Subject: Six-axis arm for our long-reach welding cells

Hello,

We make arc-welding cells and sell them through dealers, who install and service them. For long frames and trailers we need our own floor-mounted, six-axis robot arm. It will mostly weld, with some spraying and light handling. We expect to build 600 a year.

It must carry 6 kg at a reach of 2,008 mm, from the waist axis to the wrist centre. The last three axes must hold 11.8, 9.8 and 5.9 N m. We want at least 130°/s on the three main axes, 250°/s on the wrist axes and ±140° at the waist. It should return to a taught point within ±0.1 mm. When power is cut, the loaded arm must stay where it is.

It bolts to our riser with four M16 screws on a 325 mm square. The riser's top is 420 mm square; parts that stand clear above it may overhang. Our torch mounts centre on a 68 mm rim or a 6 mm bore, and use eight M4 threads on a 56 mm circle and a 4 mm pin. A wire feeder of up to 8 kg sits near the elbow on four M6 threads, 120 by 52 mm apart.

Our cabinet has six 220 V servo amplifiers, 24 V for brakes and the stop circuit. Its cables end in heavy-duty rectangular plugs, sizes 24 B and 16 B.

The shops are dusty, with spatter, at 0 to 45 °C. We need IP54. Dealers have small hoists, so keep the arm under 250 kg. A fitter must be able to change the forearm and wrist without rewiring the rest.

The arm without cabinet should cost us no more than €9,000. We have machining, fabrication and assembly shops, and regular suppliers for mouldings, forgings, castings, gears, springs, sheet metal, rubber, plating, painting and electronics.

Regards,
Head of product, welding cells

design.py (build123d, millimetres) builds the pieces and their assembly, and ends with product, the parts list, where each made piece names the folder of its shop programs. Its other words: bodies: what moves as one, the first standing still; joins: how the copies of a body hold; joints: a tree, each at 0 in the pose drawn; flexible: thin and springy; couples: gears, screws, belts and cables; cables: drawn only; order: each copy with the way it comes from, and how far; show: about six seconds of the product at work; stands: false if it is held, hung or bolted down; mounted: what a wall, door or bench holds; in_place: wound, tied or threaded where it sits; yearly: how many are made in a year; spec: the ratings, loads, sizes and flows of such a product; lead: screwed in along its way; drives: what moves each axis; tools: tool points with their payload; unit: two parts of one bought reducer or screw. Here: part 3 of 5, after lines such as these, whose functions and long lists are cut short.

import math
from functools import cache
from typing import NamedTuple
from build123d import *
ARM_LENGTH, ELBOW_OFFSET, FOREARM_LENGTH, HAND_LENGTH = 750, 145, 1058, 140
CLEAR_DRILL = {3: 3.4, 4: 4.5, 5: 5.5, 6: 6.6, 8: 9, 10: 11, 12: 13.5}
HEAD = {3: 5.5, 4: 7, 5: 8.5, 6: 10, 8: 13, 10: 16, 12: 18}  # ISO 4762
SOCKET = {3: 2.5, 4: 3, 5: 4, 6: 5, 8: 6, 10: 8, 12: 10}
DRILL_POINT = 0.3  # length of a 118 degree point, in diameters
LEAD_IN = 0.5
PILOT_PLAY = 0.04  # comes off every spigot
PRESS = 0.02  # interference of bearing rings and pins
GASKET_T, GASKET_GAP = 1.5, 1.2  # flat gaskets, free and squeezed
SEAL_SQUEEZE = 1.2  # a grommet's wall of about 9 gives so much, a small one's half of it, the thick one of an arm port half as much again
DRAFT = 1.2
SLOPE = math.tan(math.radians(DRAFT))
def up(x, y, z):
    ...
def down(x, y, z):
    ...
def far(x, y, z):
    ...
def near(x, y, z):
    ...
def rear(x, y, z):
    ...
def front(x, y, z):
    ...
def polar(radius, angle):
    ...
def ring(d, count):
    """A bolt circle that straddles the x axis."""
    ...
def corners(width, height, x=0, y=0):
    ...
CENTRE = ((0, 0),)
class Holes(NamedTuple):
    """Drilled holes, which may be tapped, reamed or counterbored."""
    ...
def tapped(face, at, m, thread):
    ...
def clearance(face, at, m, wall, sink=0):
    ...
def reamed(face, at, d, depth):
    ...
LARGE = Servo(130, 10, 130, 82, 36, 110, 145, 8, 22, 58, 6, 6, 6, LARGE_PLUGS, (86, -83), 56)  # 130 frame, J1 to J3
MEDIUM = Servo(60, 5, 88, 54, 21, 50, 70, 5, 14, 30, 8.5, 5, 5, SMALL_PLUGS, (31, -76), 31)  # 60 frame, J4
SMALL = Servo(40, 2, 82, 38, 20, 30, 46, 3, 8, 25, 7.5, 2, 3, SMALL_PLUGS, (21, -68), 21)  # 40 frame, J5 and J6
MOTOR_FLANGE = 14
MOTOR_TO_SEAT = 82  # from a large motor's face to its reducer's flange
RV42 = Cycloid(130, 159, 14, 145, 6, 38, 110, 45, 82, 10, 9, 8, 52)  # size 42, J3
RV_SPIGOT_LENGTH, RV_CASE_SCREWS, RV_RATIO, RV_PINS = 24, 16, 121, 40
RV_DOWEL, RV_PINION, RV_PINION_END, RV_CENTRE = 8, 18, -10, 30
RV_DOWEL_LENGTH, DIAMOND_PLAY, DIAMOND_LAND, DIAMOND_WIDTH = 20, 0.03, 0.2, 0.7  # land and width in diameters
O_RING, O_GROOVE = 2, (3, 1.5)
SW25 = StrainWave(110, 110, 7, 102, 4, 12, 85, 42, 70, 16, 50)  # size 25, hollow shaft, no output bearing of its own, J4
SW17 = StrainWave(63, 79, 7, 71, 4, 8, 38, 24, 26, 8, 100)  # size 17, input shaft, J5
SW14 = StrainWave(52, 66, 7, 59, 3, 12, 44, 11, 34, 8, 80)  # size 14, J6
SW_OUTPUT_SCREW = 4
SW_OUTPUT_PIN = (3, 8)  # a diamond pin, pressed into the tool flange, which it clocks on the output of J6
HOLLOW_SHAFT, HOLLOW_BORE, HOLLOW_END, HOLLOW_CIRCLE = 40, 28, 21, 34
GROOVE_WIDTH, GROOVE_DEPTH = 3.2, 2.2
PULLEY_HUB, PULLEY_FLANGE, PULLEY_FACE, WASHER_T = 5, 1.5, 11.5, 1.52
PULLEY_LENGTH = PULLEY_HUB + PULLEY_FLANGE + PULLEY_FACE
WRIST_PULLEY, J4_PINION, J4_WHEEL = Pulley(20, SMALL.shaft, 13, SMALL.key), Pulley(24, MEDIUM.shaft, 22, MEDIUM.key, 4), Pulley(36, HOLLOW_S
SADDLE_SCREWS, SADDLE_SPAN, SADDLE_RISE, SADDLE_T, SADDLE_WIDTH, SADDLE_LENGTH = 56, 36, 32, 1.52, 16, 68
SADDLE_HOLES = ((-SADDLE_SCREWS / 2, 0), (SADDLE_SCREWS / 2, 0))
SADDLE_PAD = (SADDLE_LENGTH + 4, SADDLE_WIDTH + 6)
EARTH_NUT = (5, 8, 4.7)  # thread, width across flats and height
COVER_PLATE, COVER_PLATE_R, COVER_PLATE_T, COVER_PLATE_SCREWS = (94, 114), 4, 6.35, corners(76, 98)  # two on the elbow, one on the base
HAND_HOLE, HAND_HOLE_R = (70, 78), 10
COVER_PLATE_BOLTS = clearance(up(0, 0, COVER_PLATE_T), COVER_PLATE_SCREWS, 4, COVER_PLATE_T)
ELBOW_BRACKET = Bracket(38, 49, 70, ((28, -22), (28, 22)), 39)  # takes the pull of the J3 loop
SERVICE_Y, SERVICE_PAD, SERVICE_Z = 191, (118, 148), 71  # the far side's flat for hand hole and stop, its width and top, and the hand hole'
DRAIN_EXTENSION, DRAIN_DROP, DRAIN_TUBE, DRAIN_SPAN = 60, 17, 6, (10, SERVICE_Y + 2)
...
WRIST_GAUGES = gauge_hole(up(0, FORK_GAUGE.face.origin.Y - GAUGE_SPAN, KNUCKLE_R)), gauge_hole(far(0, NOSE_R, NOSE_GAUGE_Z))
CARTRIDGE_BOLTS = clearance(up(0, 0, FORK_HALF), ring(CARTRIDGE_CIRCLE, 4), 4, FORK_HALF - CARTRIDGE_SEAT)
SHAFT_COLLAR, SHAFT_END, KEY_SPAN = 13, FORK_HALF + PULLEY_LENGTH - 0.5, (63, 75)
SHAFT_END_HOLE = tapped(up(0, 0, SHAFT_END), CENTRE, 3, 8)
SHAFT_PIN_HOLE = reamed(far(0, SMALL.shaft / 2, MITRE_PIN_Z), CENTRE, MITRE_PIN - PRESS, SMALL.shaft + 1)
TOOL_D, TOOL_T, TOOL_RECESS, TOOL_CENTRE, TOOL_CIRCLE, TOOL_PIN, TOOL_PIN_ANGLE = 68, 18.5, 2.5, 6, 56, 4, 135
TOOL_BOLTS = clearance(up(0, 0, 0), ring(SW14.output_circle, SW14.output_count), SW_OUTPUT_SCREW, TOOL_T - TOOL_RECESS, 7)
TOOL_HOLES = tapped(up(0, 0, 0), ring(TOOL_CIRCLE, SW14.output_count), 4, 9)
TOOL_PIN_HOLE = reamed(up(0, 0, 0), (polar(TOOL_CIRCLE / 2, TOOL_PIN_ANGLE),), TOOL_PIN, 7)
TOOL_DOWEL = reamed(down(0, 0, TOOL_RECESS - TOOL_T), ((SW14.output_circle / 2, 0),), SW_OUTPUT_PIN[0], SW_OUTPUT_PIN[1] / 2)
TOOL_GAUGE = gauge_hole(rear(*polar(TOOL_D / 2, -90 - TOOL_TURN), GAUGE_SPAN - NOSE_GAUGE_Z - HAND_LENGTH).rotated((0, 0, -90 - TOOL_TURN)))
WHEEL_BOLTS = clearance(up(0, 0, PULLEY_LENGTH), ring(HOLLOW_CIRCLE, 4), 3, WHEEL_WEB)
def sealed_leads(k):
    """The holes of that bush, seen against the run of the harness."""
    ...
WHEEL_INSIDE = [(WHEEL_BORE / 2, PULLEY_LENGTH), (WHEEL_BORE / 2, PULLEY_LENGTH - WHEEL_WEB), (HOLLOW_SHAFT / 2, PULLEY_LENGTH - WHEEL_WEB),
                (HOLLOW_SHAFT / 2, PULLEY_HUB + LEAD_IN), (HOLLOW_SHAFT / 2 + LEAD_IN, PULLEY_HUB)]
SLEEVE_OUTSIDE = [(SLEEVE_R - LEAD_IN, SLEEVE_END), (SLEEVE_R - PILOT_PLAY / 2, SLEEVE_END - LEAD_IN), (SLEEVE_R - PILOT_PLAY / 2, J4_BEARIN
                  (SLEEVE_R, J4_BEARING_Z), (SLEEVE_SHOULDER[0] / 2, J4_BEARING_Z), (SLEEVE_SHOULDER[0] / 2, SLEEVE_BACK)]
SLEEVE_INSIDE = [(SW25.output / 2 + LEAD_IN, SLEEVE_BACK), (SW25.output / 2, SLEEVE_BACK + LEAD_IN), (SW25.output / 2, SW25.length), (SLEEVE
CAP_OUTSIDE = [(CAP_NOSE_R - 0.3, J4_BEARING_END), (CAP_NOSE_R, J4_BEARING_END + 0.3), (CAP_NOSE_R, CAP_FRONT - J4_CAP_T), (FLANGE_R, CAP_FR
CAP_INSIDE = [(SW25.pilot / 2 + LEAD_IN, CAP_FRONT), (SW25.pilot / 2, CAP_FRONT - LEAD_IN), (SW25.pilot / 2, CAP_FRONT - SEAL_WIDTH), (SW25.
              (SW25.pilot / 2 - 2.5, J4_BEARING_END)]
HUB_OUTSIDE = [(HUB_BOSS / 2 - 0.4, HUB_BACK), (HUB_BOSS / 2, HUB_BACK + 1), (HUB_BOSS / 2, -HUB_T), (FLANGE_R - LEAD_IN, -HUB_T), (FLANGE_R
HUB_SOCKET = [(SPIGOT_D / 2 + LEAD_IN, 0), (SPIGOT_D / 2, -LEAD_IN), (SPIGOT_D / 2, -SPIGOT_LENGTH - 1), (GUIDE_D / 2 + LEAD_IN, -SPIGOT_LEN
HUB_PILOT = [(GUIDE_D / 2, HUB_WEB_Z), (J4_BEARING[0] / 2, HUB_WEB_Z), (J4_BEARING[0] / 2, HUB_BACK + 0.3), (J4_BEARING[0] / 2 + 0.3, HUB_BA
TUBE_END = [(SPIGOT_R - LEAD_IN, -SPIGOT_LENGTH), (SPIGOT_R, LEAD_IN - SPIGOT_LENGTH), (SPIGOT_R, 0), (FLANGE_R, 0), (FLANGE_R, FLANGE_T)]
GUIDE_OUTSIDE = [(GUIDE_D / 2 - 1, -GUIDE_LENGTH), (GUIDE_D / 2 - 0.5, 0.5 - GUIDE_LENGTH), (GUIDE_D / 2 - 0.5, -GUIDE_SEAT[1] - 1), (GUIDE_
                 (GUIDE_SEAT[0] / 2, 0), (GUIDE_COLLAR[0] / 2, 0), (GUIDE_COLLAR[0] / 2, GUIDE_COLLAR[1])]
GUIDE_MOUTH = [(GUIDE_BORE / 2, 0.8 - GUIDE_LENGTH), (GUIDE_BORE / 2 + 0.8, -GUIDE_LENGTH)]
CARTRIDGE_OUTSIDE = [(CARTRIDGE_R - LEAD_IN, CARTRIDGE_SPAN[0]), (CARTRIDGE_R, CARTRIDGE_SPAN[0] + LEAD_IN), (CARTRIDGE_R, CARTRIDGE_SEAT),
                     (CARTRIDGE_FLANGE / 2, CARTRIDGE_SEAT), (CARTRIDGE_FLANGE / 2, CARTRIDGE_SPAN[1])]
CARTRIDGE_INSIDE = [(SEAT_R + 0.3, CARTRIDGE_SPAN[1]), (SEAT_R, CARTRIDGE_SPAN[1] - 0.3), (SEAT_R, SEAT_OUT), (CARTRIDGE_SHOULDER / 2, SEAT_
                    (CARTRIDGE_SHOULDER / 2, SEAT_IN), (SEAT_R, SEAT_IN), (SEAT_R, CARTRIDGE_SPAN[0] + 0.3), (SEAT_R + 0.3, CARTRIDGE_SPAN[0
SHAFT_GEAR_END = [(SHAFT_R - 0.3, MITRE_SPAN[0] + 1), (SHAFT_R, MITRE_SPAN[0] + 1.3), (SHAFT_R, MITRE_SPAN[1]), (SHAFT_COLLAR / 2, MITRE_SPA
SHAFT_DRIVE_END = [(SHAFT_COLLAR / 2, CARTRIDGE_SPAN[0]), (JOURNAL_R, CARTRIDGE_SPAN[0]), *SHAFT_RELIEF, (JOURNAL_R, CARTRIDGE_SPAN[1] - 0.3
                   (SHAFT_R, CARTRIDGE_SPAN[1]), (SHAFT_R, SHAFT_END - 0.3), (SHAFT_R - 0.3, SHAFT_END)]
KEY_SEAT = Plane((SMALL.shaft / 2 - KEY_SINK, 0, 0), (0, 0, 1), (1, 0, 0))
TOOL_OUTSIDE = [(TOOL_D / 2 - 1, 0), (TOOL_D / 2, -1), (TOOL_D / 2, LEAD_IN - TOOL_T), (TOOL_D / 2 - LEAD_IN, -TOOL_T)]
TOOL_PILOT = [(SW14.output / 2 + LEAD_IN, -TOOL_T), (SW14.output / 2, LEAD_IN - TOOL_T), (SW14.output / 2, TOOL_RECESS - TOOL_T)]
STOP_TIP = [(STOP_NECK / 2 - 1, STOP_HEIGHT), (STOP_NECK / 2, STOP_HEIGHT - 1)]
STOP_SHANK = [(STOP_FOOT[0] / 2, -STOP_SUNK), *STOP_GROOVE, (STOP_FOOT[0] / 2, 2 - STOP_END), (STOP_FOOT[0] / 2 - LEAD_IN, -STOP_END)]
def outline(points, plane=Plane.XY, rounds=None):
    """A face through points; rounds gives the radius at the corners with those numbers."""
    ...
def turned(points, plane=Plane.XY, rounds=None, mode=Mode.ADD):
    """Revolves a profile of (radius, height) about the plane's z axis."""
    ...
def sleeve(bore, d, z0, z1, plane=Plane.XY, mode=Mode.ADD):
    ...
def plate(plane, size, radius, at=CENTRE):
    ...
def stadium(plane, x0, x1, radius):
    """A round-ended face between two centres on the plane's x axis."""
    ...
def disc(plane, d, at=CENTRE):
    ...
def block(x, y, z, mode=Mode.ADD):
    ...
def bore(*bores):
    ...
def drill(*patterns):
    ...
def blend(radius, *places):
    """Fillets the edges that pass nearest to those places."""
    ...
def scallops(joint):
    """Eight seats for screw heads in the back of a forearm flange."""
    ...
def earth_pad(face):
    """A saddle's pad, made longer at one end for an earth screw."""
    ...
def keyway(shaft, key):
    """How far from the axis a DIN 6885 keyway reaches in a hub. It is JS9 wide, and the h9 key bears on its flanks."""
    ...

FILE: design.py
# ================================================================ upper arm
def arm_section(k, wall):
    half, y0, y1, r0, r1 = ARM_ROWS[k]
    half, y0, y1 = half - wall, y0 + wall, y1 - wall
    z = k * ARM_LENGTH / (len(ARM_ROWS) - 1)
    if wall:
        return outline(corners(2 * half, y1 - y0, 0, (y0 + y1) / 2), up(0, 0, z), {0: r1 - wall + 2, 1: r1 - wall + 2, 2: r0 - wall + 2, 3: r0 - wall + 2})
    side = [(half - (ARM_PARTING - y0) * 2 * SLOPE, y0), (half, ARM_PARTING), (half - (y1 - ARM_PARTING) * 2 * SLOPE, y1)]
    return outline([*side, *((-x, y) for x, y in reversed(side))], up(0, 0, z), {0: r0, 5: r0, 2: r1, 3: r1})


@cache
def arm_room():
    with BuildPart() as room:
        loft([arm_section(k, ARM_WALL) for k in range(len(ARM_ROWS))])
        extrude(disc(far(0, 0, 0), 2 * HUB_R + 4), 200, mode=Mode.SUBTRACT)
        extrude(disc(far(0, 0, ARM_LENGTH), 2 * TOP_HUB_R + 4), 200, mode=Mode.SUBTRACT)
        for port in ARM_PORTS:
            extrude(disc(port.face, ARM_PORT_BOSS), -ARM_PORT_WALL, mode=Mode.SUBTRACT)
            extrude(disc(port.face.offset(-ARM_PORT_WALL - 1), ARM_PORT_D - 5), 45, taper=DRAFT)
        for pad in (earth_pad(ARM_SADDLES[0]), plate(ARM_SADDLES[1], SADDLE_PAD, 4)):
            extrude(pad, -19, mode=Mode.SUBTRACT)
        for point in FLANK_POINTS:
            extrude(plate(flank(*point), FLANK_PAD[:2], 10), -FLANK_PAD[2], mode=Mode.SUBTRACT)
        extrude(disc(ARM_ZERO.face, 20), -20, mode=Mode.SUBTRACT)
    return room.part


@cache
def arm_skin(stock=0):
    with BuildPart() as skin:
        loft([arm_section(k, 0) for k in range(len(ARM_ROWS))])
        (y0, y1), nose = HUB_Y, HUB_Y[0] + HUB_NOSE[1]
        turned([(0, y0), (HUB_NOSE[0], y0), (HUB_R - (ARM_PARTING - nose) * SLOPE, nose), (HUB_R, ARM_PARTING), (HUB_R - (y1 - ARM_PARTING) * SLOPE, y1), (0, y1)],
               far(0, 0, 0), {4: HUB_ROUND})
        floor, face = J2_PILOT.face.origin.Y, J2_BOLT_FACE.face.origin.Y
        turned([(0, y0), (HUB_CUP_R + 1, y0), (HUB_CUP_R, y0 + 26), (HUB_CUP_R - 12, floor), (0, floor)], far(0, 0, 0), {2: 10, 3: 4}, Mode.SUBTRACT)
        turned([(0, face), (HUB_POCKET_R, face), (HUB_POCKET_R + 4, y1 + 6), (0, y1 + 6)], far(0, 0, 0), {1: 8}, Mode.SUBTRACT)
        top, (y0, y1) = far(0, 0, ARM_LENGTH), TOP_HUB_Y
        turned([(0, y0), (TOP_HUB_R - (ARM_PARTING - y0) * SLOPE, y0), (TOP_HUB_R, ARM_PARTING), (TOP_HUB_R - (y1 - ARM_PARTING) * SLOPE, y1), (0, y1)], top, {3: TOP_HUB_ROUND})
        floor, face = J3_PILOT.face.origin.Y, J3_BOLT_FACE.face.origin.Y
        turned([(0, y0), (RV42.spigot / 2 + 5, y0), (RV42.spigot / 2 + 4, floor), (0, floor)], top, {2: 3}, Mode.SUBTRACT)
        turned([(0, face), (TOP_POCKET_R - 2, face), (TOP_POCKET_R, y1 + 6), (0, y1 + 6)], top, {1: 4}, Mode.SUBTRACT)
        blend(8, (0, ARM_ROWS[-2][1], ARM_LENGTH - TOP_HUB_R))
        blend(4, (0, ARM_ROWS[1][1], HUB_R))
        mark = (ARM_MARK_X[1] - ARM_MARK_X[0], ARM_MARK_Z[1] - ARM_MARK_Z[0])
        extrude(plate(far(sum(ARM_MARK_X) / 2, y0, ARM_LENGTH + sum(ARM_MARK_Z) / 2), mark, 3), 26, taper=-DRAFT)
        blend(3, (sum(ARM_MARK_X) / 2, ARM_ROWS[-2][1], ARM_LENGTH + ARM_MARK_Z[0]))
        web = corners(ARM_MARK_WEB, 36, ARM_MARK_X[1] - ARM_MARK_WEB / 2, (ARM_MARK_Z[1] - TOP_HUB_R) / 2)
        extrude(outline(web, J3_ZERO.face), -26, taper=-DRAFT)
        lug = near(0, y0, ARM_LENGTH).rotated((0, -ARM_LUG_ANGLE, 0))
        extrude(outline([(TOP_HUB_R - 12, 0), (ARM_LUG[0], 0), ARM_LUG[:2], (TOP_HUB_R - 16, ARM_LUG[2])], lug, {1: 3, 2: 6}), y0 - ARM_PARTING, taper=-DRAFT)
        for pad in (earth_pad(ARM_SADDLES[0].offset(-12)), plate(ARM_SADDLES[1].offset(-12), SADDLE_PAD, 4), *(disc(port.face.offset(-12), ARM_PORT_BOSS) for port in ARM_PORTS)):
            extrude(pad, 12 + stock, taper=DRAFT)
        extrude(disc(far(0, ARM_SADDLES[0].origin.Y, 0), 12, ARM_TOOLING_PADS), -24, taper=-3)
    return skin.part


def make_upper_arm():
    with BuildPart() as arm:
        add(arm_skin())
        add(arm_room(), mode=Mode.SUBTRACT)
        for seat in (J2_PILOT, J3_PILOT, J2_BOLT_FACE, J3_BOLT_FACE):
            bore(seat)
            extrude(disc(seat.face, VENT_BOSS), -seat.steps[0][1])
        bore(*ARM_PORTS)
        drill(J2_BOLTS, J3_BOLTS, J2_DOWEL, J3_DOWEL, J2_VENT, J3_VENT, ARM_TOOLING_HOLES, ARM_MARK_HOLES, *ARM_SADDLE_HOLES, ARM_EARTH, ARM_ZERO, J3_ZERO)
    return arm.part


# ================================================================ elbow
def motor_recess(y=J3_MOTOR_Y, stock=0):
    with BuildSketch(near(0, y, 0)) as recess:
        Circle(RECESS_R - stock)
        with Locations((0, RECESS_FLAT + stock)):
            Rectangle(200, 40, align=(Align.CENTER, Align.MAX), mode=Mode.SUBTRACT)
        fillet(recess.vertices().group_by(Axis.Y)[0], RECESS_CORNER)
    return recess.sketch


def stop_boss(stock=0, mode=Mode.ADD):
    """The boss of the J3 stop, which runs along the barrel and is drafted both ways from the parting."""
    r, y0, y1 = STOP_BOSS[0] / 2, ELBOW_Y[1] - STOP_BOSS[1], ELBOW_Y[1] + stock
    turned([(0, y0), (r + y0 * SLOPE, y0), (r, 0), (r - y1 * SLOPE, y1), (0, y1)], far(STOP_X, 0, STOP_Z), {1: 3}, mode)


@cache
def elbow_skin(stock=0):
    with BuildPart() as skin:
        # body and neck
        (x0, z0), (x1, z1), back = *ELBOW_SIDE[2:4], ELBOW_BACK + stock + 2
        side = [*ELBOW_SIDE[:3], (back, z0 + (back - x0) * (z1 - z0) / (x1 - x0)), (back, ELBOW_TOP), ELBOW_SIDE[-1]]
        for way in (1, -1):
            extrude(outline(side, Plane.XZ, {0: 8}), ELBOW_HALF, dir=(0, way, 0), taper=DRAFT)
        faces = skin.faces().filter_by(Axis.Y)
        fillet([e for f in faces for e in f.edges() if e.center().X < ELBOW_BACK - 8 and e.center().Z > 20 and e.geom_type == GeomType.LINE and e.center().X > -152], ELBOW_EDGE)
        # J3 barrel and its zero mark
        y0, y1 = ELBOW_Y[0], ELBOW_Y[1] + stock
        turned([(0, y0), (ELBOW_R + y0 * SLOPE, y0), (ELBOW_R, 0), (ELBOW_R - y1 * SLOPE, y1), (0, y1)], far(0, 0, 0), {1: 2})
        blend(3, (0, ELBOW_HALF, ELBOW_R))
        block(ELBOW_MARK_X, ELBOW_MARK_Y, (ELBOW_MARK_Z, -85))
        # boss of the J3 stop, pads for the harness bracket and the feeder
        stop_boss(stock)
        extrude(plate(BRACKET_SEAT.offset(stock), BRACKET_PAD, 4, ((ELBOW_BRACKET.foot - BRACKET_PAD[0] / 2 + 1, 0),)), -6 - stock, taper=-DRAFT)
        with BuildPart():
            for x in (-FEEDER_SCREWS[0] / 2, FEEDER_SCREWS[0] / 2):
                for way in (1, -1):
                    extrude(outline(corners(FEEDER_RAIL[0], 12 + 2 * stock, x, FEEDER_Z - 5), Plane.XZ), FEEDER_RAIL[1] / 2, dir=(0, way, 0), taper=DRAFT)
            if not stock:
                split(bisect_by=FEEDER_HOLES.face, keep=Keep.BOTTOM)
        # J4 housing, its square block and the belt case
        extrude(disc(J4_SEAT.face, 2 * FLANGE_R), J4_END - J4_SEAT_X - 6)
        middle, length = sum(BLOCK_X) / 2, BLOCK_X[1] - BLOCK_X[0]
        with BuildPart():
            for way in (1, -1):
                extrude(outline(corners(length + 3, 2 * BLOCK_HALF + 3, middle, ELBOW_OFFSET), Plane.XZ), BLOCK_HALF, dir=(0, way, 0), taper=DRAFT)
            fillet([e for e in edges().filter_by(Axis.X) if abs(e.center().Y) > 1], BLOCK_R)
        loft([outline(corners(length - 2 * k * 1.6, 2 * half, middle, ELBOW_OFFSET), near(0, y, 0), dict.fromkeys(range(4), 2))
              for k, (y, half) in enumerate(zip((4 - BLOCK_HALF, WEDGE_Y), WEDGE_HALF))], ruled=True)
        extrude(plate(J4_MOTOR_PASSAGE.face.offset(stock), J4_PLATE, 3), -6 - stock)
        block((J4_PLATE_X - 6, J4_PLATE_X), (J4_MOTOR_Y, ELBOW_WALL - ELBOW_HALF), (ELBOW_OFFSET - J4_PLATE[1] / 2, ELBOW_OFFSET + J4_PLATE[1] / 2))
        extrude(plate(SIDE_LID_HOLES.face.offset(stock), [size - 2 for size in COVER_PLATE], 9), -10 - stock, taper=-DRAFT)
        if stock:
            extrude(motor_recess(J3_MOTOR_Y - stock, stock + 1), 30, taper=-DRAFT, mode=Mode.SUBTRACT)
        else:
            extrude(motor_recess(), 30, mode=Mode.SUBTRACT)
            bore(RECESS_MOUTH)
            block((ELBOW_BACK, ELBOW_BACK + 10), (-60, 60), (0, 250), Mode.SUBTRACT)
    return skin.part


@cache
def elbow_room():
    """The cable room in body and neck, the belt room, and their mouths. Under the stop's boss the casting is solid."""
    wall, inner = ELBOW_WALL, J4_SEAT_X + J4_WALL
    side = [(inner, 77), (-83, 22), (96, 46), (ELBOW_BACK - 12, 70), (ELBOW_BACK - 12, ELBOW_TOP - wall - 1), (inner, ELBOW_TOP - wall - 1)]
    with BuildPart() as room:
        extrude(outline(side, Plane.XZ, {0: 6, 3: 6, 4: 6, 5: 3}), ELBOW_HALF - wall, both=True)
        fillet([e for face in room.faces().filter_by(Axis.Y) for e in face.edges()], 2.5)
        extrude(disc(Plane.XZ, 2 * ELBOW_R - 2), ELBOW_HALF, both=True, mode=Mode.SUBTRACT)
        belt = [(inner, 0), (inner, -66), (BLOCK_X[0] + 9, -80), (BLOCK_X[0] + 9, WEDGE_Y + 7), (J4_PLATE_X - BELT_WALL, WEDGE_Y + 7), (J4_PLATE_X - BELT_WALL, 0)]
        extrude(outline(belt, up(0, 0, ELBOW_OFFSET), {3: 4, 4: 2}), WEDGE_ROOM - 4, both=True)
        for holes in (ELBOW_LID_HOLES, SIDE_LID_HOLES):
            extrude(plate(holes.face.offset(-16), HAND_HOLE, HAND_HOLE_R), 60)
        with BuildSketch(COUPLING_SADDLE) as post:
            Rectangle(SADDLE_SCREWS, 6)
            with Locations(*SADDLE_HOLES):
                Circle(7)
            fillet(post.vertices(), 3)
        extrude(post.sketch, -ELBOW_HALF, mode=Mode.SUBTRACT)
        for holes in (FEEDER_HOLES, BRACKET_HOLES):
            extrude(disc(holes.face, 16, holes.at), -holes.depth - DRILL_POINT * holes.d - 3, mode=Mode.SUBTRACT)
        stop_boss(mode=Mode.SUBTRACT)
        turned([(0, -2), (30, -2), (30, J4_WALL + 3), (SW25.pilot / 2 - 3, J4_WALL + 3), (SW25.pilot / 2 - 3, 100), (0, 100)], front(inner, 0, ELBOW_OFFSET))
    return room.part


@cache
def elbow_grease_room():
    mouth, shoulder, floor = RV42.flange / 2 - 2, J3_SEAT_Y + 3, J3_MOTOR_Y + J3_MOTOR_WALL
    with BuildPart() as room:
        turned([(0, ELBOW_Y[1] + 30), (mouth, ELBOW_Y[1] + 30), (mouth, shoulder), (RV42.spigot / 2 - 3, shoulder), (RV42.spigot / 2 - 3, J3_SEAT_Y - RV_SPIGOT_LENGTH + 3),
                (RV42.spigot / 2 - 8, J3_SEAT_Y - RV_SPIGOT_LENGTH + 3), (RV42.spigot / 2 - 8, 18), (ELBOW_R - 12, 18), (ELBOW_R - 12, floor + 4), (ELBOW_R - 16, floor),
                (LARGE.pilot / 2 - 4, floor), (LARGE.pilot / 2 - 4, J3_MOTOR_Y - 20), (0, J3_MOTOR_Y - 20)], far(0, 0, 0), {7: 4})
        extrude(disc(J3_MOTOR_PILOT.face, 20, J3_MOTOR_HOLES.at), -30, mode=Mode.SUBTRACT)
    return room.part


def make_elbow():
    with BuildPart() as elbow:
        add(elbow_skin())
        add([elbow_room(), elbow_grease_room()], mode=Mode.SUBTRACT)
        bore(J3_SEAT, J3_MOTOR_BORE, J3_MOTOR_PILOT, J4_SEAT, J4_MOTOR_PASSAGE, NECK_HOLE, *J4_LEAD_HOLES, J3_LEAD_HOLE, HARNESS_HOLE, SIGHT_HOLE, STOP_SEAT)
        drill(J3_CASE_HOLES, J3_MOTOR_HOLES, J3_GREASE, J3_OUTLET, J4_CASE_HOLES, J4_PLATE_HOLES, ELBOW_LID_HOLES, SIDE_LID_HOLES, COUPLING_SADDLE_HOLES, ELBOW_ZERO, J4_MARK_HOLES,
              J4_CAP_HOLES, J4_GREASE, J4_OUTLET, ELBOW_GAUGE, FEEDER_HOLES, BRACKET_HOLES, STOP_SCREW_HOLE)
    return elbow.part


def make_stop_pin():
    with BuildPart() as pin:
        turned([(0, STOP_HEIGHT), *STOP_TIP, (STOP_NECK / 2, -STOP_SUNK), *STOP_SHANK, (0, -STOP_END)], rounds={3: STOP_NECK_ROUND})
        drill(STOP_THREAD)
    return pin.part


def elbow_cover_blank():
    with BuildSketch() as blank:
        RectangleRounded(*COVER_PLATE, COVER_PLATE_R)
    return blank.sketch


def make_elbow_cover():
    with BuildPart() as lid:
        extrude(elbow_cover_blank(), COVER_PLATE_T)
        drill(COVER_PLATE_BOLTS)
    return lid.part


def make_elbow_gasket():
    with BuildPart() as gasket:
        with BuildSketch():
            add(elbow_cover_blank())
            RectangleRounded(*HAND_HOLE, HAND_HOLE_R, mode=Mode.SUBTRACT)
            with Locations(*COVER_PLATE_SCREWS):
                Circle(CLEAR_DRILL[4] / 2, mode=Mode.SUBTRACT)
        extrude(amount=GASKET_T)
    return gasket.part


def motor_plate_blank(size, screws, motor):
    """A plate that slides with its motor to tension a belt."""
    with BuildSketch() as blank:
        RectangleRounded(*size, 3)
        Circle(motor.pilot / 2 + 0.1, mode=Mode.SUBTRACT)
        with Locations(*screws):
            SlotCenterToCenter(SLOT_TRAVEL, CLEAR_DRILL[4], mode=Mode.SUBTRACT)
    return blank.sketch


def make_j4_motor_plate():
    with BuildPart() as mount:
        extrude(motor_plate_blank(J4_PLATE, J4_PLATE_SCREWS, MEDIUM), J4_PLATE_T)
        drill(J4_PLATE_TAPS)
    return mount.part


def make_wrist_motor_plate():
    with BuildPart() as mount:
        extrude(motor_plate_blank(WRIST_PLATE, WRIST_PLATE_SCREWS, SMALL), PLATE_T)
        drill(WRIST_PLATE_BOLTS)
    return mount.part


# ================================================================ pulleys
def pulley_profile(p):
    """(radius, height) up the outside of a pulley, from its hub."""
    flange = PULLEY_HUB + PULLEY_FLANGE
    hub = [(p.hub / 2, 0), (p.hub / 2, PULLEY_HUB)] if p.hub else []
    nose = [(p.hub / 2, PULLEY_LENGTH), (p.hub / 2, p.length)] if p.nose else []
    return [*hub, (p.flange / 2, PULLEY_HUB), (p.flange / 2, flange), (p.d / 2, flange), (p.d / 2, PULLEY_LENGTH), *nose]


def grooves(p):
    with BuildSketch(up(0, 0, PULLEY_LENGTH)) as sketch:
        with PolarLocations(p.d / 2 - GROOVE_DEPTH + GROOVE_WIDTH / 2 + 1, p.teeth):
            SlotCenterToCenter(2, GROOVE_WIDTH)
    extrude(sketch.sketch, -PULLEY_FACE, mode=Mode.SUBTRACT)


def keyed_pulley(p):
    r = p.bore / 2
    with BuildPart() as pulley:
        turned([(r + 0.3, 0), *pulley_profile(p), (r, p.length), (r, 0.3)])
        grooves(p)
        block((0, keyway(p.bore, p.key)), (-p.key / 2, p.key / 2), (0, p.length), Mode.SUBTRACT)
    return pulley.part


def make_wrist_pulley():
    return keyed_pulley(WRIST_PULLEY)


def make_j4_motor_pulley():
    return keyed_pulley(J4_PINION)


def make_j4_pulley():
    with BuildPart() as pulley:
        turned([*pulley_profile(J4_WHEEL), *WHEEL_INSIDE])
        grooves(J4_WHEEL)
        drill(WHEEL_BOLTS)
    return pulley.part


def pulley_washer_blank(p, motor):
    """Holds a pulley on its shaft. At the wrist it is the second flange; the J4 pinion has none, so that it can be pushed into its belt."""
    with BuildSketch() as blank:
        Circle((p.hub if p.nose else p.flange) / 2)
        Circle(CLEAR_DRILL[motor.end_screw] / 2, mode=Mode.SUBTRACT)
    return blank.sketch


def make_wrist_pulley_washer():
    with BuildPart() as washer:
        extrude(pulley_washer_blank(WRIST_PULLEY, SMALL), WASHER_T)
    return washer.part


def make_j4_pulley_washer():
    with BuildPart() as washer:
        extrude(pulley_washer_blank(J4_PINION, MEDIUM), WASHER_T)
    return washer.part


# ================================================================ forearm
def make_bearing_sleeve():
    with BuildPart() as seat:
        turned([*SLEEVE_OUTSIDE, *SLEEVE_INSIDE])
        drill(SLEEVE_BOLTS)
    return seat.part

def make_bearing_cap():
    with BuildPart() as cap:
        turned([*CAP_OUTSIDE, *CAP_INSIDE])
        drill(J4_CAP_BOLTS)
    return cap.part


def hub_shim_blank():
    with BuildSketch() as blank:
        Circle(HUB_SHIM_D / 2)
        Circle(SLEEVE_HOLE / 2, mode=Mode.SUBTRACT)
        with Locations(*SLEEVE_BOLTS.at):
            Circle(SLEEVE_BOLTS.d / 2, mode=Mode.SUBTRACT)
    return blank.sketch


def make_hub_shim():
    with BuildPart() as shim:
        extrude(hub_shim_blank(), HUB_SHIM_T)
    return shim.part


def make_forearm_hub():
    with BuildPart() as hub:
        turned([*HUB_OUTSIDE, *HUB_SOCKET, *HUB_PILOT])
        drill(HUB_BOLTS, HUB_HOLES, HUB_DOWEL, GUIDE_HOLES, HUB_GAUGE)
    return hub.part


def make_cable_guide():
    with BuildPart() as guide:
        turned([*GUIDE_OUTSIDE, (GUIDE_BORE / 2, GUIDE_COLLAR[1]), *GUIDE_MOUTH])
        drill(GUIDE_BOLTS)
    return guide.part


def make_forearm_tube():
    end = [(TUBE_BORE_R, -SPIGOT_LENGTH), *TUBE_END, (TUBE_OUTER_R, FLANGE_CONE)]
    with BuildPart() as tube:
        turned([*end, *((r, TUBE_LENGTH - z) for r, z in reversed(end))], rounds={6: FLANGE_ROUND, 7: FLANGE_ROUND})
        scallops(TUBE_BOLTS.face)
        scallops(TUBE_HOLES.face)
        drill(TUBE_BOLTS, TUBE_HOLES, *TUBE_DOWELS)
    return tube.part


def drafted_plan(points, rounds=None, way=1, mode=Mode.ADD):
    """A prism through a plan at the fork's parting, which narrows above and below it (widens, if way is -1)."""
    halves = [extrude(outline(points, Plane.XY, rounds), FORK_R + 4, dir=(0, 0, z), taper=way * DRAFT, mode=Mode.PRIVATE) for z in (1, -1)]
    add(halves[0].fuse(halves[1]), mode=mode)


@cache
def fork_skin(stock=0):
    along = rear(0, 0, 0)
    with BuildPart() as tail:
        drafted_plan(corners(FORK_NECK_X - 200, 2 * FORK_BLOCK_HALF, (FORK_NECK_X + 200) / 2))
        taper = [(200, FORK_R), (COVER_CENTRES, FORK_R), (FORK_BLOCK_END, FORK_TAIL), (FORK_NECK_X, FORK_TAIL)]
        extrude(outline([*taper, *((x, -z) for x, z in reversed(taper))], Plane.XZ), FORK_HALF, both=True, mode=Mode.INTERSECT)
        turned([(0, 200), (FORK_BLOCK_R + 12, 200), (FORK_BLOCK_R, FORK_BLOCK_END), (FORK_NECK_R - 4, FORK_NECK_X + 4), (0, FORK_NECK_X + 4)], along, mode=Mode.INTERSECT)
    with BuildPart() as skin:
        extrude(stadium(Plane.XZ, 0, COVER_CENTRES, FORK_R), FORK_HALF + stock, both=True)
        if stock:
            drafted_plan(corners(600, 2 * (FORK_HALF + stock), 150), mode=Mode.INTERSECT)
        drafted_plan(corners(2 * FORK_THROAT, 2 * FORK_GAP), {0: 12, 3: 12}, -1, Mode.SUBTRACT)
        add(tail.part)
        blend(3, *((COVER_CENTRES + 39, y * FORK_BLOCK_HALF, z * 34) for y, z in corners(2, 2)))
        turned([(0, FORK_BLOCK_END), (FORK_TAIL - 1, FORK_BLOCK_END), (FORK_NECK_R, FORK_NECK_X), (TUBE_OUTER_R, FORK_END - FLANGE_CONE), (FLANGE_R, FORK_END - FLANGE_T),
                (FLANGE_R, FORK_END), (0, FORK_END)], along, {3: FLANGE_ROUND})
        with Locations(*((DIMPLE_AT[0], way * DIMPLE_AT[1], DIMPLE_AT[2]) for way in (-1, 1))):
            Sphere(DIMPLE_R, rotation=(0, 90, 0), mode=Mode.SUBTRACT)
    return skin.part


@cache
def fork_room():
    """The motor room with a window in each side, and the bore of the neck."""
    half, (x0, x1), radius = FORK_BLOCK_HALF - FORK_WALL - 1, FORK_WINDOW[0], FORK_WINDOW[1] / 2
    with BuildPart() as room:
        loft([plate(rear(x, 0, 0), (2 * half, 2 * (z - FORK_WALL)), r) for x, z, r in ((FORK_THROAT + FORK_WALL + 2, FORK_R, 8), (COVER_CENTRES, FORK_R, 8), (FORK_BLOCK_END, FORK_TAIL, 24))], ruled=True)
        fillet(room.faces().sort_by(Axis.X)[0].edges(), 4)
        extrude(disc(rear(FORK_BLOCK_END - 2, 0, 0), 2 * TUBE_BORE_R), FORK_END - FORK_BLOCK_END + 40)
        window = [(x0 - 1, 0), (x0, -radius), (x1, -radius), (x1 + 1, 0), (x1, radius), (x0, radius)]
        extrude(outline(window, Plane.XZ, dict.fromkeys((1, 2, 4, 5), 4)), FORK_HALF + 30, both=True)
    return room.part


def fork_pocket(side):
    """The ledge on which a motor plate slides."""
    (x0, x1), height = FORK_POCKET
    return plate(side, (x1 - x0, height), 5, (((x0 + x1) / 2, 0),))


def make_wrist_fork():
    with BuildPart() as fork:
        add(fork_skin())
        add(fork_room(), mode=Mode.SUBTRACT)
        for seat in (J5_SEAT, IDLE_SEAT):
            extrude(fork_pocket(seat.face), FORK_LEDGE - FORK_HALF, mode=Mode.SUBTRACT)
        bore(FORK_SOCKET, J5_SEAT, IDLE_SEAT)
        scallops(FORK_SOCKET.face)
        drill(FORK_BOLTS, FORK_DOWEL, J5_CASE_HOLES, IDLE_HOLES, J5_PLATE_HOLES, J6_PLATE_HOLES, *FORK_COVER_HOLES, FORK_GAUGE)
    return fork.part


@cache
def cover_casting(stock=0):
    with BuildPart() as casting:
        extrude(stadium(up(0, 0, -stock), 0, COVER_CENTRES, COVER_R + stock * SLOPE), COVER_FLANGE + stock, taper=DRAFT)
        fillet(casting.faces().sort_by(Axis.Z)[-1].edges(), 2)
        extrude(stadium(up(0, 0, COVER_FLANGE), 0, COVER_CENTRES, COVER_DOME_R), COVER_HEIGHT - COVER_FLANGE, taper=3)
        fillet(casting.faces().sort_by(Axis.Z)[-1].edges(), COVER_ROUND)
        blend(2, (COVER_CENTRES / 2, COVER_DOME_R, COVER_FLANGE))
        with BuildPart(mode=Mode.SUBTRACT) as room:
            extrude(stadium(up(0, 0, -3), 0, COVER_CENTRES, COVER_ROOM_R), COVER_HEIGHT - COVER_WALL + 3, taper=2)
            fillet(room.faces().sort_by(Axis.Z)[-1].edges(), 5)
    return casting.part


def make_fork_cover():
    with BuildPart() as cover:
        add(cover_casting())
        bore(COVER_RECESS)
        drill(COVER_BOLTS)
    return cover.part


def make_fork_gasket():
    with BuildPart() as gasket:
        with BuildSketch():
            add(stadium(Plane.XY, 0, COVER_CENTRES, COVER_R))
            add(stadium(Plane.XY, 0, COVER_CENTRES, COVER_ROOM_R), mode=Mode.SUBTRACT)
            Circle(COVER_RECESS.steps[0][0] / 2, mode=Mode.SUBTRACT)
            with Locations(*COVER_SCREWS):
                Circle(CLEAR_DRILL[4] / 2, mode=Mode.SUBTRACT)
        extrude(amount=GASKET_T)
    return gasket.part


# ================================================================ wrist
@cache
def wrist_casting():
    with BuildPart() as casting:
        turned([(0, -KNUCKLE_HALF), (KNUCKLE_R - 2, -KNUCKLE_HALF), (KNUCKLE_R, 4 - KNUCKLE_HALF), (KNUCKLE_R, KNUCKLE_HALF - 4), (KNUCKLE_R - 2, KNUCKLE_HALF), (0, KNUCKLE_HALF)], far(0, 0, 0))
        turned([(0, 0), (SNOUT_R, 0), (SNOUT_R, SNOUT_END), (NOSE_R, SNOUT_END - 2), (NOSE_R, J6_SEAT_Z), (0, J6_SEAT_Z)], rounds={2: 2, 3: 1.5})
        for face, size, radius, height in ((front(-25, 0, PAD_END / 2 + 4), (PAD_WIDTH + 2, 10 - PAD_END), 10, KNUCKLE_R - 25.5),
                                           (rear(30, 0, SNOUT_END + 2 + HEEL[2] / 2), HEEL[1:], 5, HEEL[0] - 30)):
            pad = extrude(plate(face, size, radius), height, taper=3, mode=Mode.PRIVATE)
            add(pad.fillet(2, pad.faces().sort_by(Axis(face.origin, face.z_dir))[-1].edges()))
        blend(2, (-SNOUT_R, 0, PAD_END - 1), (SNOUT_R, 5, SNOUT_END + HEEL[2] + 2))
        blend(3, *((SNOUT_R - 7, way * 23, -32) for way in (-1, 1)))
    return casting.part


def make_wrist_body():
    with BuildPart() as body:
        add(wrist_casting())
        bore(J5_PILOT, GEAR_BORE, J6_SEAT)
        sleeve(0, SNAP_GROOVE_D, -IDLE_SUNK, -SNAP_LAND, GEAR_BORE.face, Mode.SUBTRACT)
        drill(J5_BOLTS, J5_DOWEL_HOLES, J6_CASE_HOLES, J6_CARTRIDGE_HOLES, MITRE_GREASE, MITRE_OUTLET, *WRIST_GAUGES)
    return body.part


def j5_ring_blank():
    with BuildSketch() as blank:
        Circle(J5_RING[1] / 2)
        Circle(J5_RING[0] / 2, mode=Mode.SUBTRACT)
        with Locations(*J5_BOLTS.at):
            Circle(J5_BOLTS.d / 2, mode=Mode.SUBTRACT)
    return blank.sketch


def make_j5_clamp_ring():
    with BuildPart() as clamp_ring:
        extrude(j5_ring_blank(), J5_RING_T)
    return clamp_ring.part


def make_bearing_housing():
    """Carries a mitre shaft; z counts from the wrist centre."""
    with BuildPart() as housing:
        turned([*CARTRIDGE_OUTSIDE, *CARTRIDGE_INSIDE])
        drill(CARTRIDGE_BOLTS)
    return housing.part


def shim_blank():
    with BuildSketch() as blank:
        Circle(CARTRIDGE_FLANGE / 2)
        Circle(CARTRIDGE_D / 2 + 0.2, mode=Mode.SUBTRACT)
        with Locations(*CARTRIDGE_BOLTS.at):
            Circle(CLEAR_DRILL[4] / 2, mode=Mode.SUBTRACT)
    return blank.sketch


def make_housing_shim():
    with BuildPart() as shim:
        extrude(shim_blank(), SHIM_T)
    return shim.part


def key_face():
    return stadium(KEY_SEAT, KEY_SPAN[0] + SMALL.key / 2, KEY_SPAN[1] - SMALL.key / 2, SMALL.key / 2)


def make_mitre_shaft():
    with BuildPart() as shaft:
        turned([(0, SHAFT_GEAR_END[0][1]), *SHAFT_GEAR_END, *SHAFT_DRIVE_END, (0, SHAFT_END)])
        extrude(key_face(), SMALL.key, mode=Mode.SUBTRACT)
        drill(SHAFT_END_HOLE, SHAFT_PIN_HOLE)
    return shaft.part


def make_tool_flange():
    with BuildPart() as flange:
        turned([(TOOL_CENTRE / 2, 0), *TOOL_OUTSIDE, *TOOL_PILOT, (TOOL_CENTRE / 2, TOOL_RECESS - TOOL_T)])
        drill(TOOL_BOLTS, TOOL_HOLES, TOOL_PIN_HOLE, TOOL_DOWEL, TOOL_GAUGE)
    return flange.part


# ================================================================ bought parts
def lathe_part(points, rounds=None):
    with BuildPart() as part:
        turned(points, rounds=rounds)
    return part.part


def ring_part(bore_d, d, z0, z1):
    with BuildPart() as part:
        sleeve(bore_d, d, z0, z1)
    return part.part


@cache
def make_screw(m, length):
    """ISO 4762."""
    r, head = m / 2, HEAD[m] / 2
    with BuildPart() as screw:
        turned([(0, -length), (r - 0.4, -length), (r, 0.4 - length), (r, 0), (head, 0), (head, 0.9 * m), (head - 0.1 * m, m), (0, m)])
        with BuildSketch(up(0, 0, m)):
            RegularPolygon(SOCKET[m] / 2, 6, major_radius=False)
        extrude(amount=-0.55 * m, mode=Mode.SUBTRACT)
    return screw.part


def make_earth_nut():
    """ISO 4032."""
    m, flats, height = EARTH_NUT
    with BuildPart() as nut:
        with BuildSketch():
            RegularPolygon(flats / 2, 6, major_radius=False)
        extrude(amount=height)
        turned([(m / 2, 0), (flats / 2, 0), (flats / 2 + 0.7, 0.5), (flats / 2 + 0.7, height - 0.5), (flats / 2, height), (m / 2, height)], mode=Mode.INTERSECT)
    return nut.part


def make_keeper_screw():
    """ISO 10642."""
    (m, length), (head, socket) = KEEPER_SCREW, KEEPER_HEAD
    with BuildPart() as screw:
        turned([(0, -length), (m / 2 - 0.4, -length), (m / 2, 0.4 - length), (m / 2, (m - head) / 2), (head / 2, 0), (0, 0)])
        with BuildSketch():
            RegularPolygon(socket / 2, 6, major_radius=False)
        extrude(amount=-0.4 * m, mode=Mode.SUBTRACT)
    return screw.part


def make_stop_screw():
    """ISO 4026."""
    (m, length), (flats, depth) = STOP_SCREW, STOP_SCREW_SOCKET
    with BuildPart() as screw:
        turned([(0, -length), (STOP_SCREW_TIP / 2, -length), (m / 2, (m - STOP_SCREW_TIP) / 2 - length), (m / 2, 0), (0, 0)])
        with BuildSketch():
            RegularPolygon(flats / 2, 6, major_radius=False)
        extrude(amount=-depth, mode=Mode.SUBTRACT)
    return screw.part


def make_keeper_nut():
    """ISO 10511."""
    flats, hexagon, height = KEEPER_NUT
    with BuildPart() as nut:
        with BuildSketch():
            RegularPolygon(flats / 2, 6, major_radius=False)
            Circle(KEEPER_SCREW[0] / 2, mode=Mode.SUBTRACT)
        extrude(amount=hexagon)
        sleeve(KEEPER_SCREW[0], flats - 0.4, hexagon, height)
    return nut.part


def make_dowel(d, length):
    return lathe_part([(0, 0), (d / 2 - 0.6, 0), (d / 2, 0.6), (d / 2, length - 0.6), (d / 2 - 0.6, length), (0, length)])


def make_diamond_pin(d, length):
    """A round shank below z = 0, and a head that is relieved to two lands on the y axis."""
    shank, head, end, land = (d + PRESS) / 2, (d - DIAMOND_PLAY) / 2, length / 2, DIAMOND_LAND * d / 2
    edge = math.sqrt(head**2 - land**2)
    relief = [(land, d), (land, edge), (DIAMOND_WIDTH * d / 2, 0), (land, -edge), (land, -d), (d, -d), (d, d)]
    with BuildPart() as pin:
        turned([(0, -end), (shank - LEAD_IN, -end), (shank, LEAD_IN - end), (shank, -LEAD_IN), (head, -LEAD_IN), (head, end - d / 4), (head - d / 8, end), (0, end)])
        for side in (1, -1):
            extrude(outline([(side * x, y) for x, y in relief], up(0, 0, -LEAD_IN)), length, dir=(0, 0, 1), mode=Mode.SUBTRACT)
    return pin.part


def make_o_ring(d):
    with BuildPart() as seal:
        Torus(d / 2, O_RING / 2)
    return seal.part


def make_grease_nipple():
    """DIN 71412 A, M6."""
    with BuildPart() as nipple:
        turned([(0, -5.5), (3, -5.5), (3, 0), (3, 4), (2.2, 5.5), (3.2, 7.5), (2.2, 10), (0, 10)])
        with BuildSketch():
            RegularPolygon(3.5, 6, major_radius=False)
        extrude(amount=3)
    return nipple.part


def make_outlet_plug():
    """DIN 906, M6."""
    with BuildPart() as plug:
        turned([(0, -8), (2.6, -8), (3, -7.6), (3, 0), (0, 0)])
        with BuildSketch():
            RegularPolygon(1.5, 6, major_radius=False)
        extrude(amount=-4, mode=Mode.SUBTRACT)
    return plug.part


def make_bearing(size, inner_share=0.32):
    """Inner and outer ring."""
    d, outside, width = size
    race, bead = (d + (outside - d) * inner_share) / 2, (outside - d) / 20

    def track(play):
        return [(race + play, width / 2 - bead), (race - bead + play, width / 2), (race + play, width / 2 + bead)]

    inner = lathe_part([(d / 2, 0), (race, 0), *track(0), (race, width), (d / 2, width)], {0: 0.3, 6: 0.3})
    return inner, lathe_part([(outside / 2, 0), (race + 0.02, 0), *track(0.02), (race + 0.02, width), (outside / 2, width)], {0: 0.3, 6: 0.3})


def make_snap_ring():
    """Drawn free, 0.3 over its groove. It has no lugs, which would rub on the bearing's inner ring."""
    d, width, t = SNAP_RING
    with BuildPart() as clip:
        revolve(outline(corners(width, t, (d - width) / 2, t / 2), Plane.XZ), Axis.Z, 360 - SNAP_RING_GAP)
    return clip.part


def make_lip_seal():
    """Drawn free: the lip is 0.6 under its shaft, the rim 0.3 over its bore."""
    r, outside = HUB_BOSS / 2 - 0.3, SW25.pilot / 2 + 0.15
    return lathe_part([(r + 1.5, 0), (outside, 0), (outside, SEAL_WIDTH), (outside - 2, SEAL_WIDTH), (outside - 2, 2), (r + 2.5, 2), (r + 2.5, 6), (r + 1, 6), (r, 5)])


def make_grommet(hole, leads=(), wall=ELBOW_WALL, lip=2, squeeze=SEAL_SQUEEZE):
    """A split bush that closes round each lead (diameter, x, y), with a collar before the wall and a lip behind it; without leads, a blanking plug."""
    edge = hole / 2
    r, collar = edge + squeeze, edge + max(lip, 2)
    nose = [(0, -wall - 3), (edge - 0.5, -wall - 3), (edge + lip, -wall - 1), (edge + lip, -wall), (r, -wall)] if lip else [(0, -wall), (edge - 0.5, -wall), (r, 2 - wall)]
    with BuildPart() as bush:
        turned([*nose, (r, 0), (collar, 0), (collar, 1.5), (0, 1.5)], rounds={len(nose) + 2: 1})
        for d, x, y in leads:
            extrude(disc(up(x, y, 0), d), wall + 4, both=True, mode=Mode.SUBTRACT)
    return bush.part


def make_fork_bush():
    """Sponge rubber, which takes up the scatter of the cast bore."""
    with BuildPart() as bush:
        sleeve(0, FORK_BUSH[0], 0, FORK_BUSH[2])
        for d, x, y in sealed_leads(2):
            extrude(disc(up(x, y, 0), d), FORK_BUSH[2], mode=Mode.SUBTRACT)
    return bush.part


def make_coupling(d):
    """A push-pull plug in its cable socket."""
    r, length = d / 2, COUPLING_LENGTH
    return lathe_part([(0, 0), (r - 2, 0), (r, 4), (r, length - 4), (r - 2, length), (0, length)])


def make_drain_extension():
    with BuildPart() as pipe:
        with BuildSketch():
            RegularPolygon(5, 6, major_radius=False)
        extrude(amount=DRAIN_EXTENSION)
        sleeve(0, 6, -6, 0)
        sleeve(0, 3, -6, DRAIN_EXTENSION, mode=Mode.SUBTRACT)
        drill(tapped(up(0, 0, DRAIN_EXTENSION), CENTRE, 6, 8))
    return pipe.part


def make_drain_elbow():
    """A swivel push-in elbow; its thread points to -z and its tube to +x."""
    branch = rear(0, 0, DRAIN_DROP)
    with BuildPart() as fitting:
        turned([(0, -6), (3, -6), (3, 0), (5.5, 0), (5.5, DRAIN_DROP + 6), (0, DRAIN_DROP + 6)])
        with BuildSketch():
            RegularPolygon(6.5, 6, major_radius=False)
        extrude(amount=5)
        sleeve(0, DRAIN_TUBE + 4, 0, DRAIN_SPAN[0] + 15, branch)
        sleeve(0, DRAIN_TUBE, DRAIN_SPAN[0], DRAIN_SPAN[0] + 16, branch, Mode.SUBTRACT)
        sleeve(0, 3.5, 0, DRAIN_SPAN[0], branch, Mode.SUBTRACT)
        sleeve(0, 3, -6, DRAIN_DROP + 2, mode=Mode.SUBTRACT)
    return fitting.part


def make_filling_union():
    """A screw-in bulkhead union, with a push-in socket for the tube inside and a thread for a grease nipple outside."""
    m, length = UNION_THREAD
    with BuildPart() as union:
        with BuildSketch():
            RegularPolygon(UNION_FLATS / 2, 6, major_radius=False)
        extrude(amount=UNION_LENGTH)
        sleeve(0, m, -length, 0)
        sleeve(0, DRAIN_TUBE, -length, DRAIN_SPAN[1] - SERVICE_Y, mode=Mode.SUBTRACT)
        sleeve(0, 3, 0, UNION_LENGTH, mode=Mode.SUBTRACT)
        drill(J1_GREASE)
    return union.part


def make_key():
    with BuildPart() as key:
        extrude(key_face(), SMALL.key)
    return key.part


def plug_seats(m):
    """The power and the encoder socket on a motor's side."""
    return [rear(m.power_at[0], 0, m.power_at[1]), rear(m.encoder_at, 0, -m.length - m.cap_length / 2 - 1)]


@cache
def make_servo(m):
    """Frame, stator, rotor, brake, encoder and bearing of a servo motor. Its face is z = 0, its shaft points up."""
    shield, room, journal = m.length * 0.1, m.frame * 0.42, m.shaft / 2 + 1.5
    race, cap, brake = journal * 1.8, -m.length - m.cap_length, -m.length * 0.72
    with BuildPart() as frame:
        with BuildSketch() as square:
            Rectangle(m.frame, m.frame)
            chamfer(square.vertices(), m.corner)
        extrude(amount=-m.length)
        turned([(0, -m.length), (m.cap_d / 2, -m.length), (m.cap_d / 2, cap), (0, cap)], rounds={2: m.cap_d / 14})
        pilot, height = (m.pilot - PILOT_PLAY) / 2, 5 if m is LARGE else 2.5
        turned([(0, 0), (pilot, 0), (pilot, height - LEAD_IN), (pilot - LEAD_IN, height), (0, height)])
        for seat, plug in zip(plug_seats(m), m.plugs):
            root = m.cap_d * 0.4 - seat.origin.X
            turned([(0, root), (plug.d / 2, root), (plug.d / 2, 0), (plug.thread / 2, 0), (plug.thread / 2, plug.thread_length), (0, plug.thread_length)], seat)
        turned([(0, 6), (journal + 0.05, 6), (journal + 0.05, -2), (race, -2), (race, -shield), (room, -shield), (room, shield - m.length), (race, shield - m.length),
                (race, 2 - m.length), (journal + 1, 2 - m.length), (journal + 1, -m.length - 2), (m.cap_d / 2 - 3, -m.length - 2), (m.cap_d / 2 - 3, cap + 4), (0, cap + 4)], mode=Mode.SUBTRACT)
        if m is SMALL:
            drill(tapped(Plane.XY, ring(m.circle, 4), m.screw, 7))
        else:
            drill(clearance(down(0, 0, -m.length), ring(m.circle, 4), m.screw, m.length)._replace(sink=(HEAD[m.screw] + 1, m.length - MOTOR_FLANGE)))
    drum, r = room * 0.6, m.shaft / 2 - 0.01
    with BuildPart() as rotor:
        turned([(0, cap + 8), (3, cap + 8), (3, -m.length), (journal, -m.length), (journal, brake - 3), (room - 3, brake - 3), (room - 3, brake), (journal, brake), (journal, brake + 4),
                (drum, brake + 4), (drum, -shield - 5), (journal, -shield - 5), (journal, m.shoulder), (r, m.shoulder), (r, m.shaft_length - LEAD_IN), (r - LEAD_IN, m.shaft_length), (0, m.shaft_length)])
        block((0, keyway(m.shaft, m.key) - 0.2), (0.02 - m.key / 2, m.key / 2 - 0.02), (m.shoulder + 3, m.shaft_length - 2))
        drill(tapped(up(0, 0, m.shaft_length), CENTRE, m.end_screw, m.end_screw * 2.6))
    stator = ring_part(2 * drum + 1, 2 * room, brake + 3, -shield - 4)
    coil = ring_part(2 * journal + 4, 2 * room, shield - m.length, brake - 3.2)
    encoder = ring_part(6.2, m.cap_d - 6, cap + 6, -m.length - 4)
    bearing = ring_part(2 * journal + 0.02, 2 * race, 0, shield - 2)
    return frame.part, stator, rotor.part, coil, encoder, bearing


def servo_bearings(m, place):
    return [place * Pos(0, 0, z) * make_servo(m)[5] for z in (-m.length * 0.1, 2 - m.length)]

@cache
def make_plug(plug):
    """A keyed circular plug with a coupling nut; its cable leaves at the side."""
    nut, floor = plug.thread / 2, plug.thread_length + 1
    return lathe_part([(nut, 0), (plug.d / 2, 0), (plug.d / 2, plug.length), (0, plug.length), (0, floor), (nut, floor)], {2: plug.d / 10})


def plugs(m, k, *motors):
    """The power (0) or the encoder (1) plug on each of those motors."""
    return [place * plug_seats(m)[k].location * make_plug(m.plugs[k]) for place in motors]


def o_ring_circles(rv):
    """Where the O-rings lie in a reducer's spigot end and in its output face."""
    return rv.spigot - 6, rv.output_circle - rv.output_screw - 14


@cache
def make_cycloid(rv):
    """Case, carrier, main bearing, cycloid disc, crank and input gear of a reducer. Its flange seats on z = 0, its output is above."""
    spigot, output, back, pins = (rv.spigot - PILOT_PLAY) / 2, (rv.output - PILOT_PLAY) / 2, -RV_SPIGOT_LENGTH, rv.output / 2 - 1
    race, journal, lower, upper = rv.output / 2 + 5, rv.output / 2 - 5, 0, 2 * rv.disc_t + 3
    cranks, posts = [polar(rv.crank_circle / 2, 120 * k) for k in range(3)], [polar(rv.output * 0.3, 60 + 120 * k) for k in range(3)]
    with BuildPart() as case:
        turned([(race, back), (spigot - LEAD_IN, back), (spigot, back + LEAD_IN), (spigot, 0), (rv.flange / 2, 0), (rv.flange / 2, rv.flange_t), (spigot, rv.flange_t), (spigot, rv.body),
                (output + 0.05, rv.body), (output + 0.05, upper + 11), (race, upper + 11), (race, upper), (pins, upper), (pins, lower), (race, lower)])
        extrude(disc(up(0, 0, lower + 1), rv.output / 32, ring(2 * pins, RV_PINS)), upper - lower - 2)
        sleeve(o_ring_circles(rv)[0] - O_GROOVE[0], o_ring_circles(rv)[0] + O_GROOVE[0], back - 1, back + O_GROOVE[1] - 0.1, mode=Mode.SUBTRACT)
        drill(clearance(up(0, 0, rv.flange_t), ring(rv.circle, RV_CASE_SCREWS), rv.screw, rv.flange_t))
    with BuildPart() as carrier:
        sleeve(RV_CENTRE, 2 * journal, -10, lower)
        turned([(RV_CENTRE / 2, upper), (journal, upper), (journal, upper + 10.5), (output, upper + 10.5), (output, rv.length - LEAD_IN), (output - LEAD_IN, rv.length), (RV_CENTRE / 2, rv.length)])
        extrude(disc(up(0, 0, lower), rv.output / 6, posts), upper - lower)
        extrude(disc(up(0, 0, -10), 12, cranks), upper + 18, mode=Mode.SUBTRACT)
        face = up(0, 0, rv.length)
        sleeve(o_ring_circles(rv)[1] - O_GROOVE[0], o_ring_circles(rv)[1] + O_GROOVE[0], -O_GROOVE[1], 1, face, Mode.SUBTRACT)
        drill(tapped(face, ring(rv.output_circle, rv.output_count), rv.output_screw, 1.7 * rv.output_screw)._replace(depth=1.8 * rv.output_screw),
              reamed(face, ((rv.output_circle / 2, 0),), RV_DOWEL, RV_DOWEL_LENGTH / 2 + 1))
    with BuildPart() as wheel:
        with BuildSketch():
            lobes, crest = RV_PINS - 1, pins - rv.output / 64 - 0.3
            with BuildLine():
                Spline([polar(crest - rv.output / 64 * (k % 2), k * 180 / lobes) for k in range(2 * lobes)], periodic=True)
            make_face()
        extrude(amount=rv.disc_t)
        for d, at in ((RV_CENTRE, CENTRE), (rv.output / 6 + 5, posts), (18, cranks)):
            extrude(disc(Plane.XY, d, at), rv.disc_t, mode=Mode.SUBTRACT)
    planet = (rv.crank_circle - RV_PINION) / 2 - 0.2
    crank = lathe_part([(0, -21), (planet, -21), (planet, -12), (6, -12), (6, 1), (9, 1), (9, upper - 1), (6, upper - 1), (6, upper + 8), (0, upper + 8)])
    seat, shaft_end = LARGE.shoulder - MOTOR_TO_SEAT, LARGE.shaft_length - MOTOR_TO_SEAT
    with BuildPart() as pinion:
        turned([(LARGE.shaft / 2, seat + LEAD_IN), (LARGE.shaft / 2 + LEAD_IN, seat), (18, seat), (18, shaft_end - 2), (RV_PINION / 2 + 3, shaft_end + 2.5), (RV_PINION / 2, shaft_end + 2.5),
                (RV_PINION / 2, RV_PINION_END - 1), (RV_PINION / 2 - 1, RV_PINION_END), (3.3, RV_PINION_END), (3.3, shaft_end + 0.5), (LARGE.shaft / 2, shaft_end + 0.5)])
        block((0, keyway(LARGE.shaft, LARGE.key)), (-LARGE.key / 2, LARGE.key / 2), (-MOTOR_TO_SEAT, shaft_end - 1.5), Mode.SUBTRACT)
    return case.part, carrier.part, ring_part(2 * journal + 0.04, 2 * race, 0, 10), wheel.part, crank, pinion.part


def cycloid_bearings(rv, place):
    return [place * Pos(0, 0, z) * make_cycloid(rv)[2] for z in (-10, 2 * rv.disc_t + 3)]


def cycloid_discs(rv, place):
    return [place * Pos(0, 0, z) * Rot(0, 0, turn) * make_cycloid(rv)[3] for z, turn in ((1, 0), (rv.disc_t + 2, 120))]


def cycloid_cranks(rv, place):
    return [place * Pos(*polar(rv.crank_circle / 2, 120 * k)) * make_cycloid(rv)[4] for k in range(3)]


@cache
def make_strain_wave(sw):
    """Housing, output, wave generator and, where it has one, crossed-roller bearing of a reducer. Its flange seats on z = 0, its output is above."""
    pilot, flange, output, end = (sw.pilot - PILOT_PLAY) / 2, sw.flange / 2, (sw.output - PILOT_PLAY) / 2, sw.length
    bolts, face = ring(sw.circle, sw.count), up(0, 0, end)
    if sw is SW25:
        a, b = HOLLOW_BORE / 2, HOLLOW_SHAFT / 2 - 0.01
        shell = [(b + 0.05, -8), (32, -8), (32, 0), (pilot, 0), (pilot, sw.flange_t), (44, sw.flange_t), (44, 3), (31, 3), (31, 32), (30, 32), (30, 1), (b + 0.05, 1)]
        wheel = [(31.2, 22), (output, 22), (output, end - LEAD_IN), (output - LEAD_IN, end), (b + 0.05, end), (b + 0.05, 35), (31.2, 35)]
        cam = [(a, -HOLLOW_END), (b, -HOLLOW_END), (b, 22), (29.9, 22), (29.9, 31), (b, 31), (b, end - 1), (a, end - 1)]
        race, holes = None, clearance(up(0, 0, sw.flange_t), bolts, sw.screw, sw.flange_t)
    elif sw is SW17:
        r, tip = SMALL.shaft / 2 - 0.01, -sw.flange_t - PULLEY_LENGTH + 0.5
        shell = [(6.55, -7), (flange, -7), (flange, 0), (pilot, 0), (pilot, 20), (27, 20), (27, 9), (22, 9), (22, -3), (6.55, -3)]
        wheel = [(21, -2), (21.8, -2), (21.8, 11), (20.98, 11), (20.98, 20.5), (output, 20.5), (output, end), (0, end), (0, 10), (21, 10)]
        cam = [(0, tip), (r, tip), (r, -7), (6.5, -7), (6.5, -1), (20.9, -1), (20.9, 6), (0, 6)]
        race, holes = (42, 54, 12, 20), clearance(down(0, 0, -sw.flange_t), bolts, sw.screw, sw.flange_t)
    else:
        r, hub = SMALL.shaft / 2, FORK_HALF + J6_SEAT_Z + 1
        shell = [(6.55, -32), (pilot, -32), (pilot, 0), (flange, 0), (flange, 7), (22.1, 7), (22.1, 0), (23.5, 0), (23.5, -10), (18, -10), (18, -28), (6.55, -28)]
        wheel = [(17, -27), (17.9, -27), (17.98, -10), (17.98, 0.5), (output, 0.5), (output, end), (0, end), (0, -8), (17, -8)]
        cam = [(r, hub), (6.5, hub), (6.5, -26), (16.9, -26), (16.9, -19), (0, -19), (0, -34), (r, -34)]
        race, holes = (36, 47, -10, -2), Holes(up(0, 0, sw.flange_t), bolts, CLEAR_DRILL[3], sw.flange_t, sink=(6, 3.2))
    with BuildPart() as housing:
        turned(shell)
        drill(holes)
    with BuildPart() as spline:
        turned(wheel)
        drill(tapped(face, ring(sw.output_circle, sw.output_count), SW_OUTPUT_SCREW, 9)._replace(depth=9.2))
        if sw is SW14:
            drill(reamed(face, TOOL_DOWEL.at, SW_OUTPUT_PIN[0], SW_OUTPUT_PIN[1] / 2 + 0.5))
        if sw is SW17:
            drill(reamed(face, J5_DOWELS_AT, J5_DOWEL[0], J5_DOWEL[1] / 2 + 0.5))
    with BuildPart() as generator:
        turned(cam)
        key = keyway(SMALL.shaft, SMALL.key)
        if sw is SW25:
            drill(tapped(down(0, 0, -HOLLOW_END), ring(HOLLOW_CIRCLE, 4), 3, 8))
        elif sw is SW17:
            block((0, key - 0.2), (0.02 - SMALL.key / 2, SMALL.key / 2 - 0.02), (tip + 2, -10))
            drill(tapped(down(0, 0, tip), CENTRE, 3, 8))
        else:
            block((0, key), (-SMALL.key / 2, SMALL.key / 2), (hub, -34), Mode.SUBTRACT)
    return housing.part, spline.part, generator.part, race and ring_part(*race)
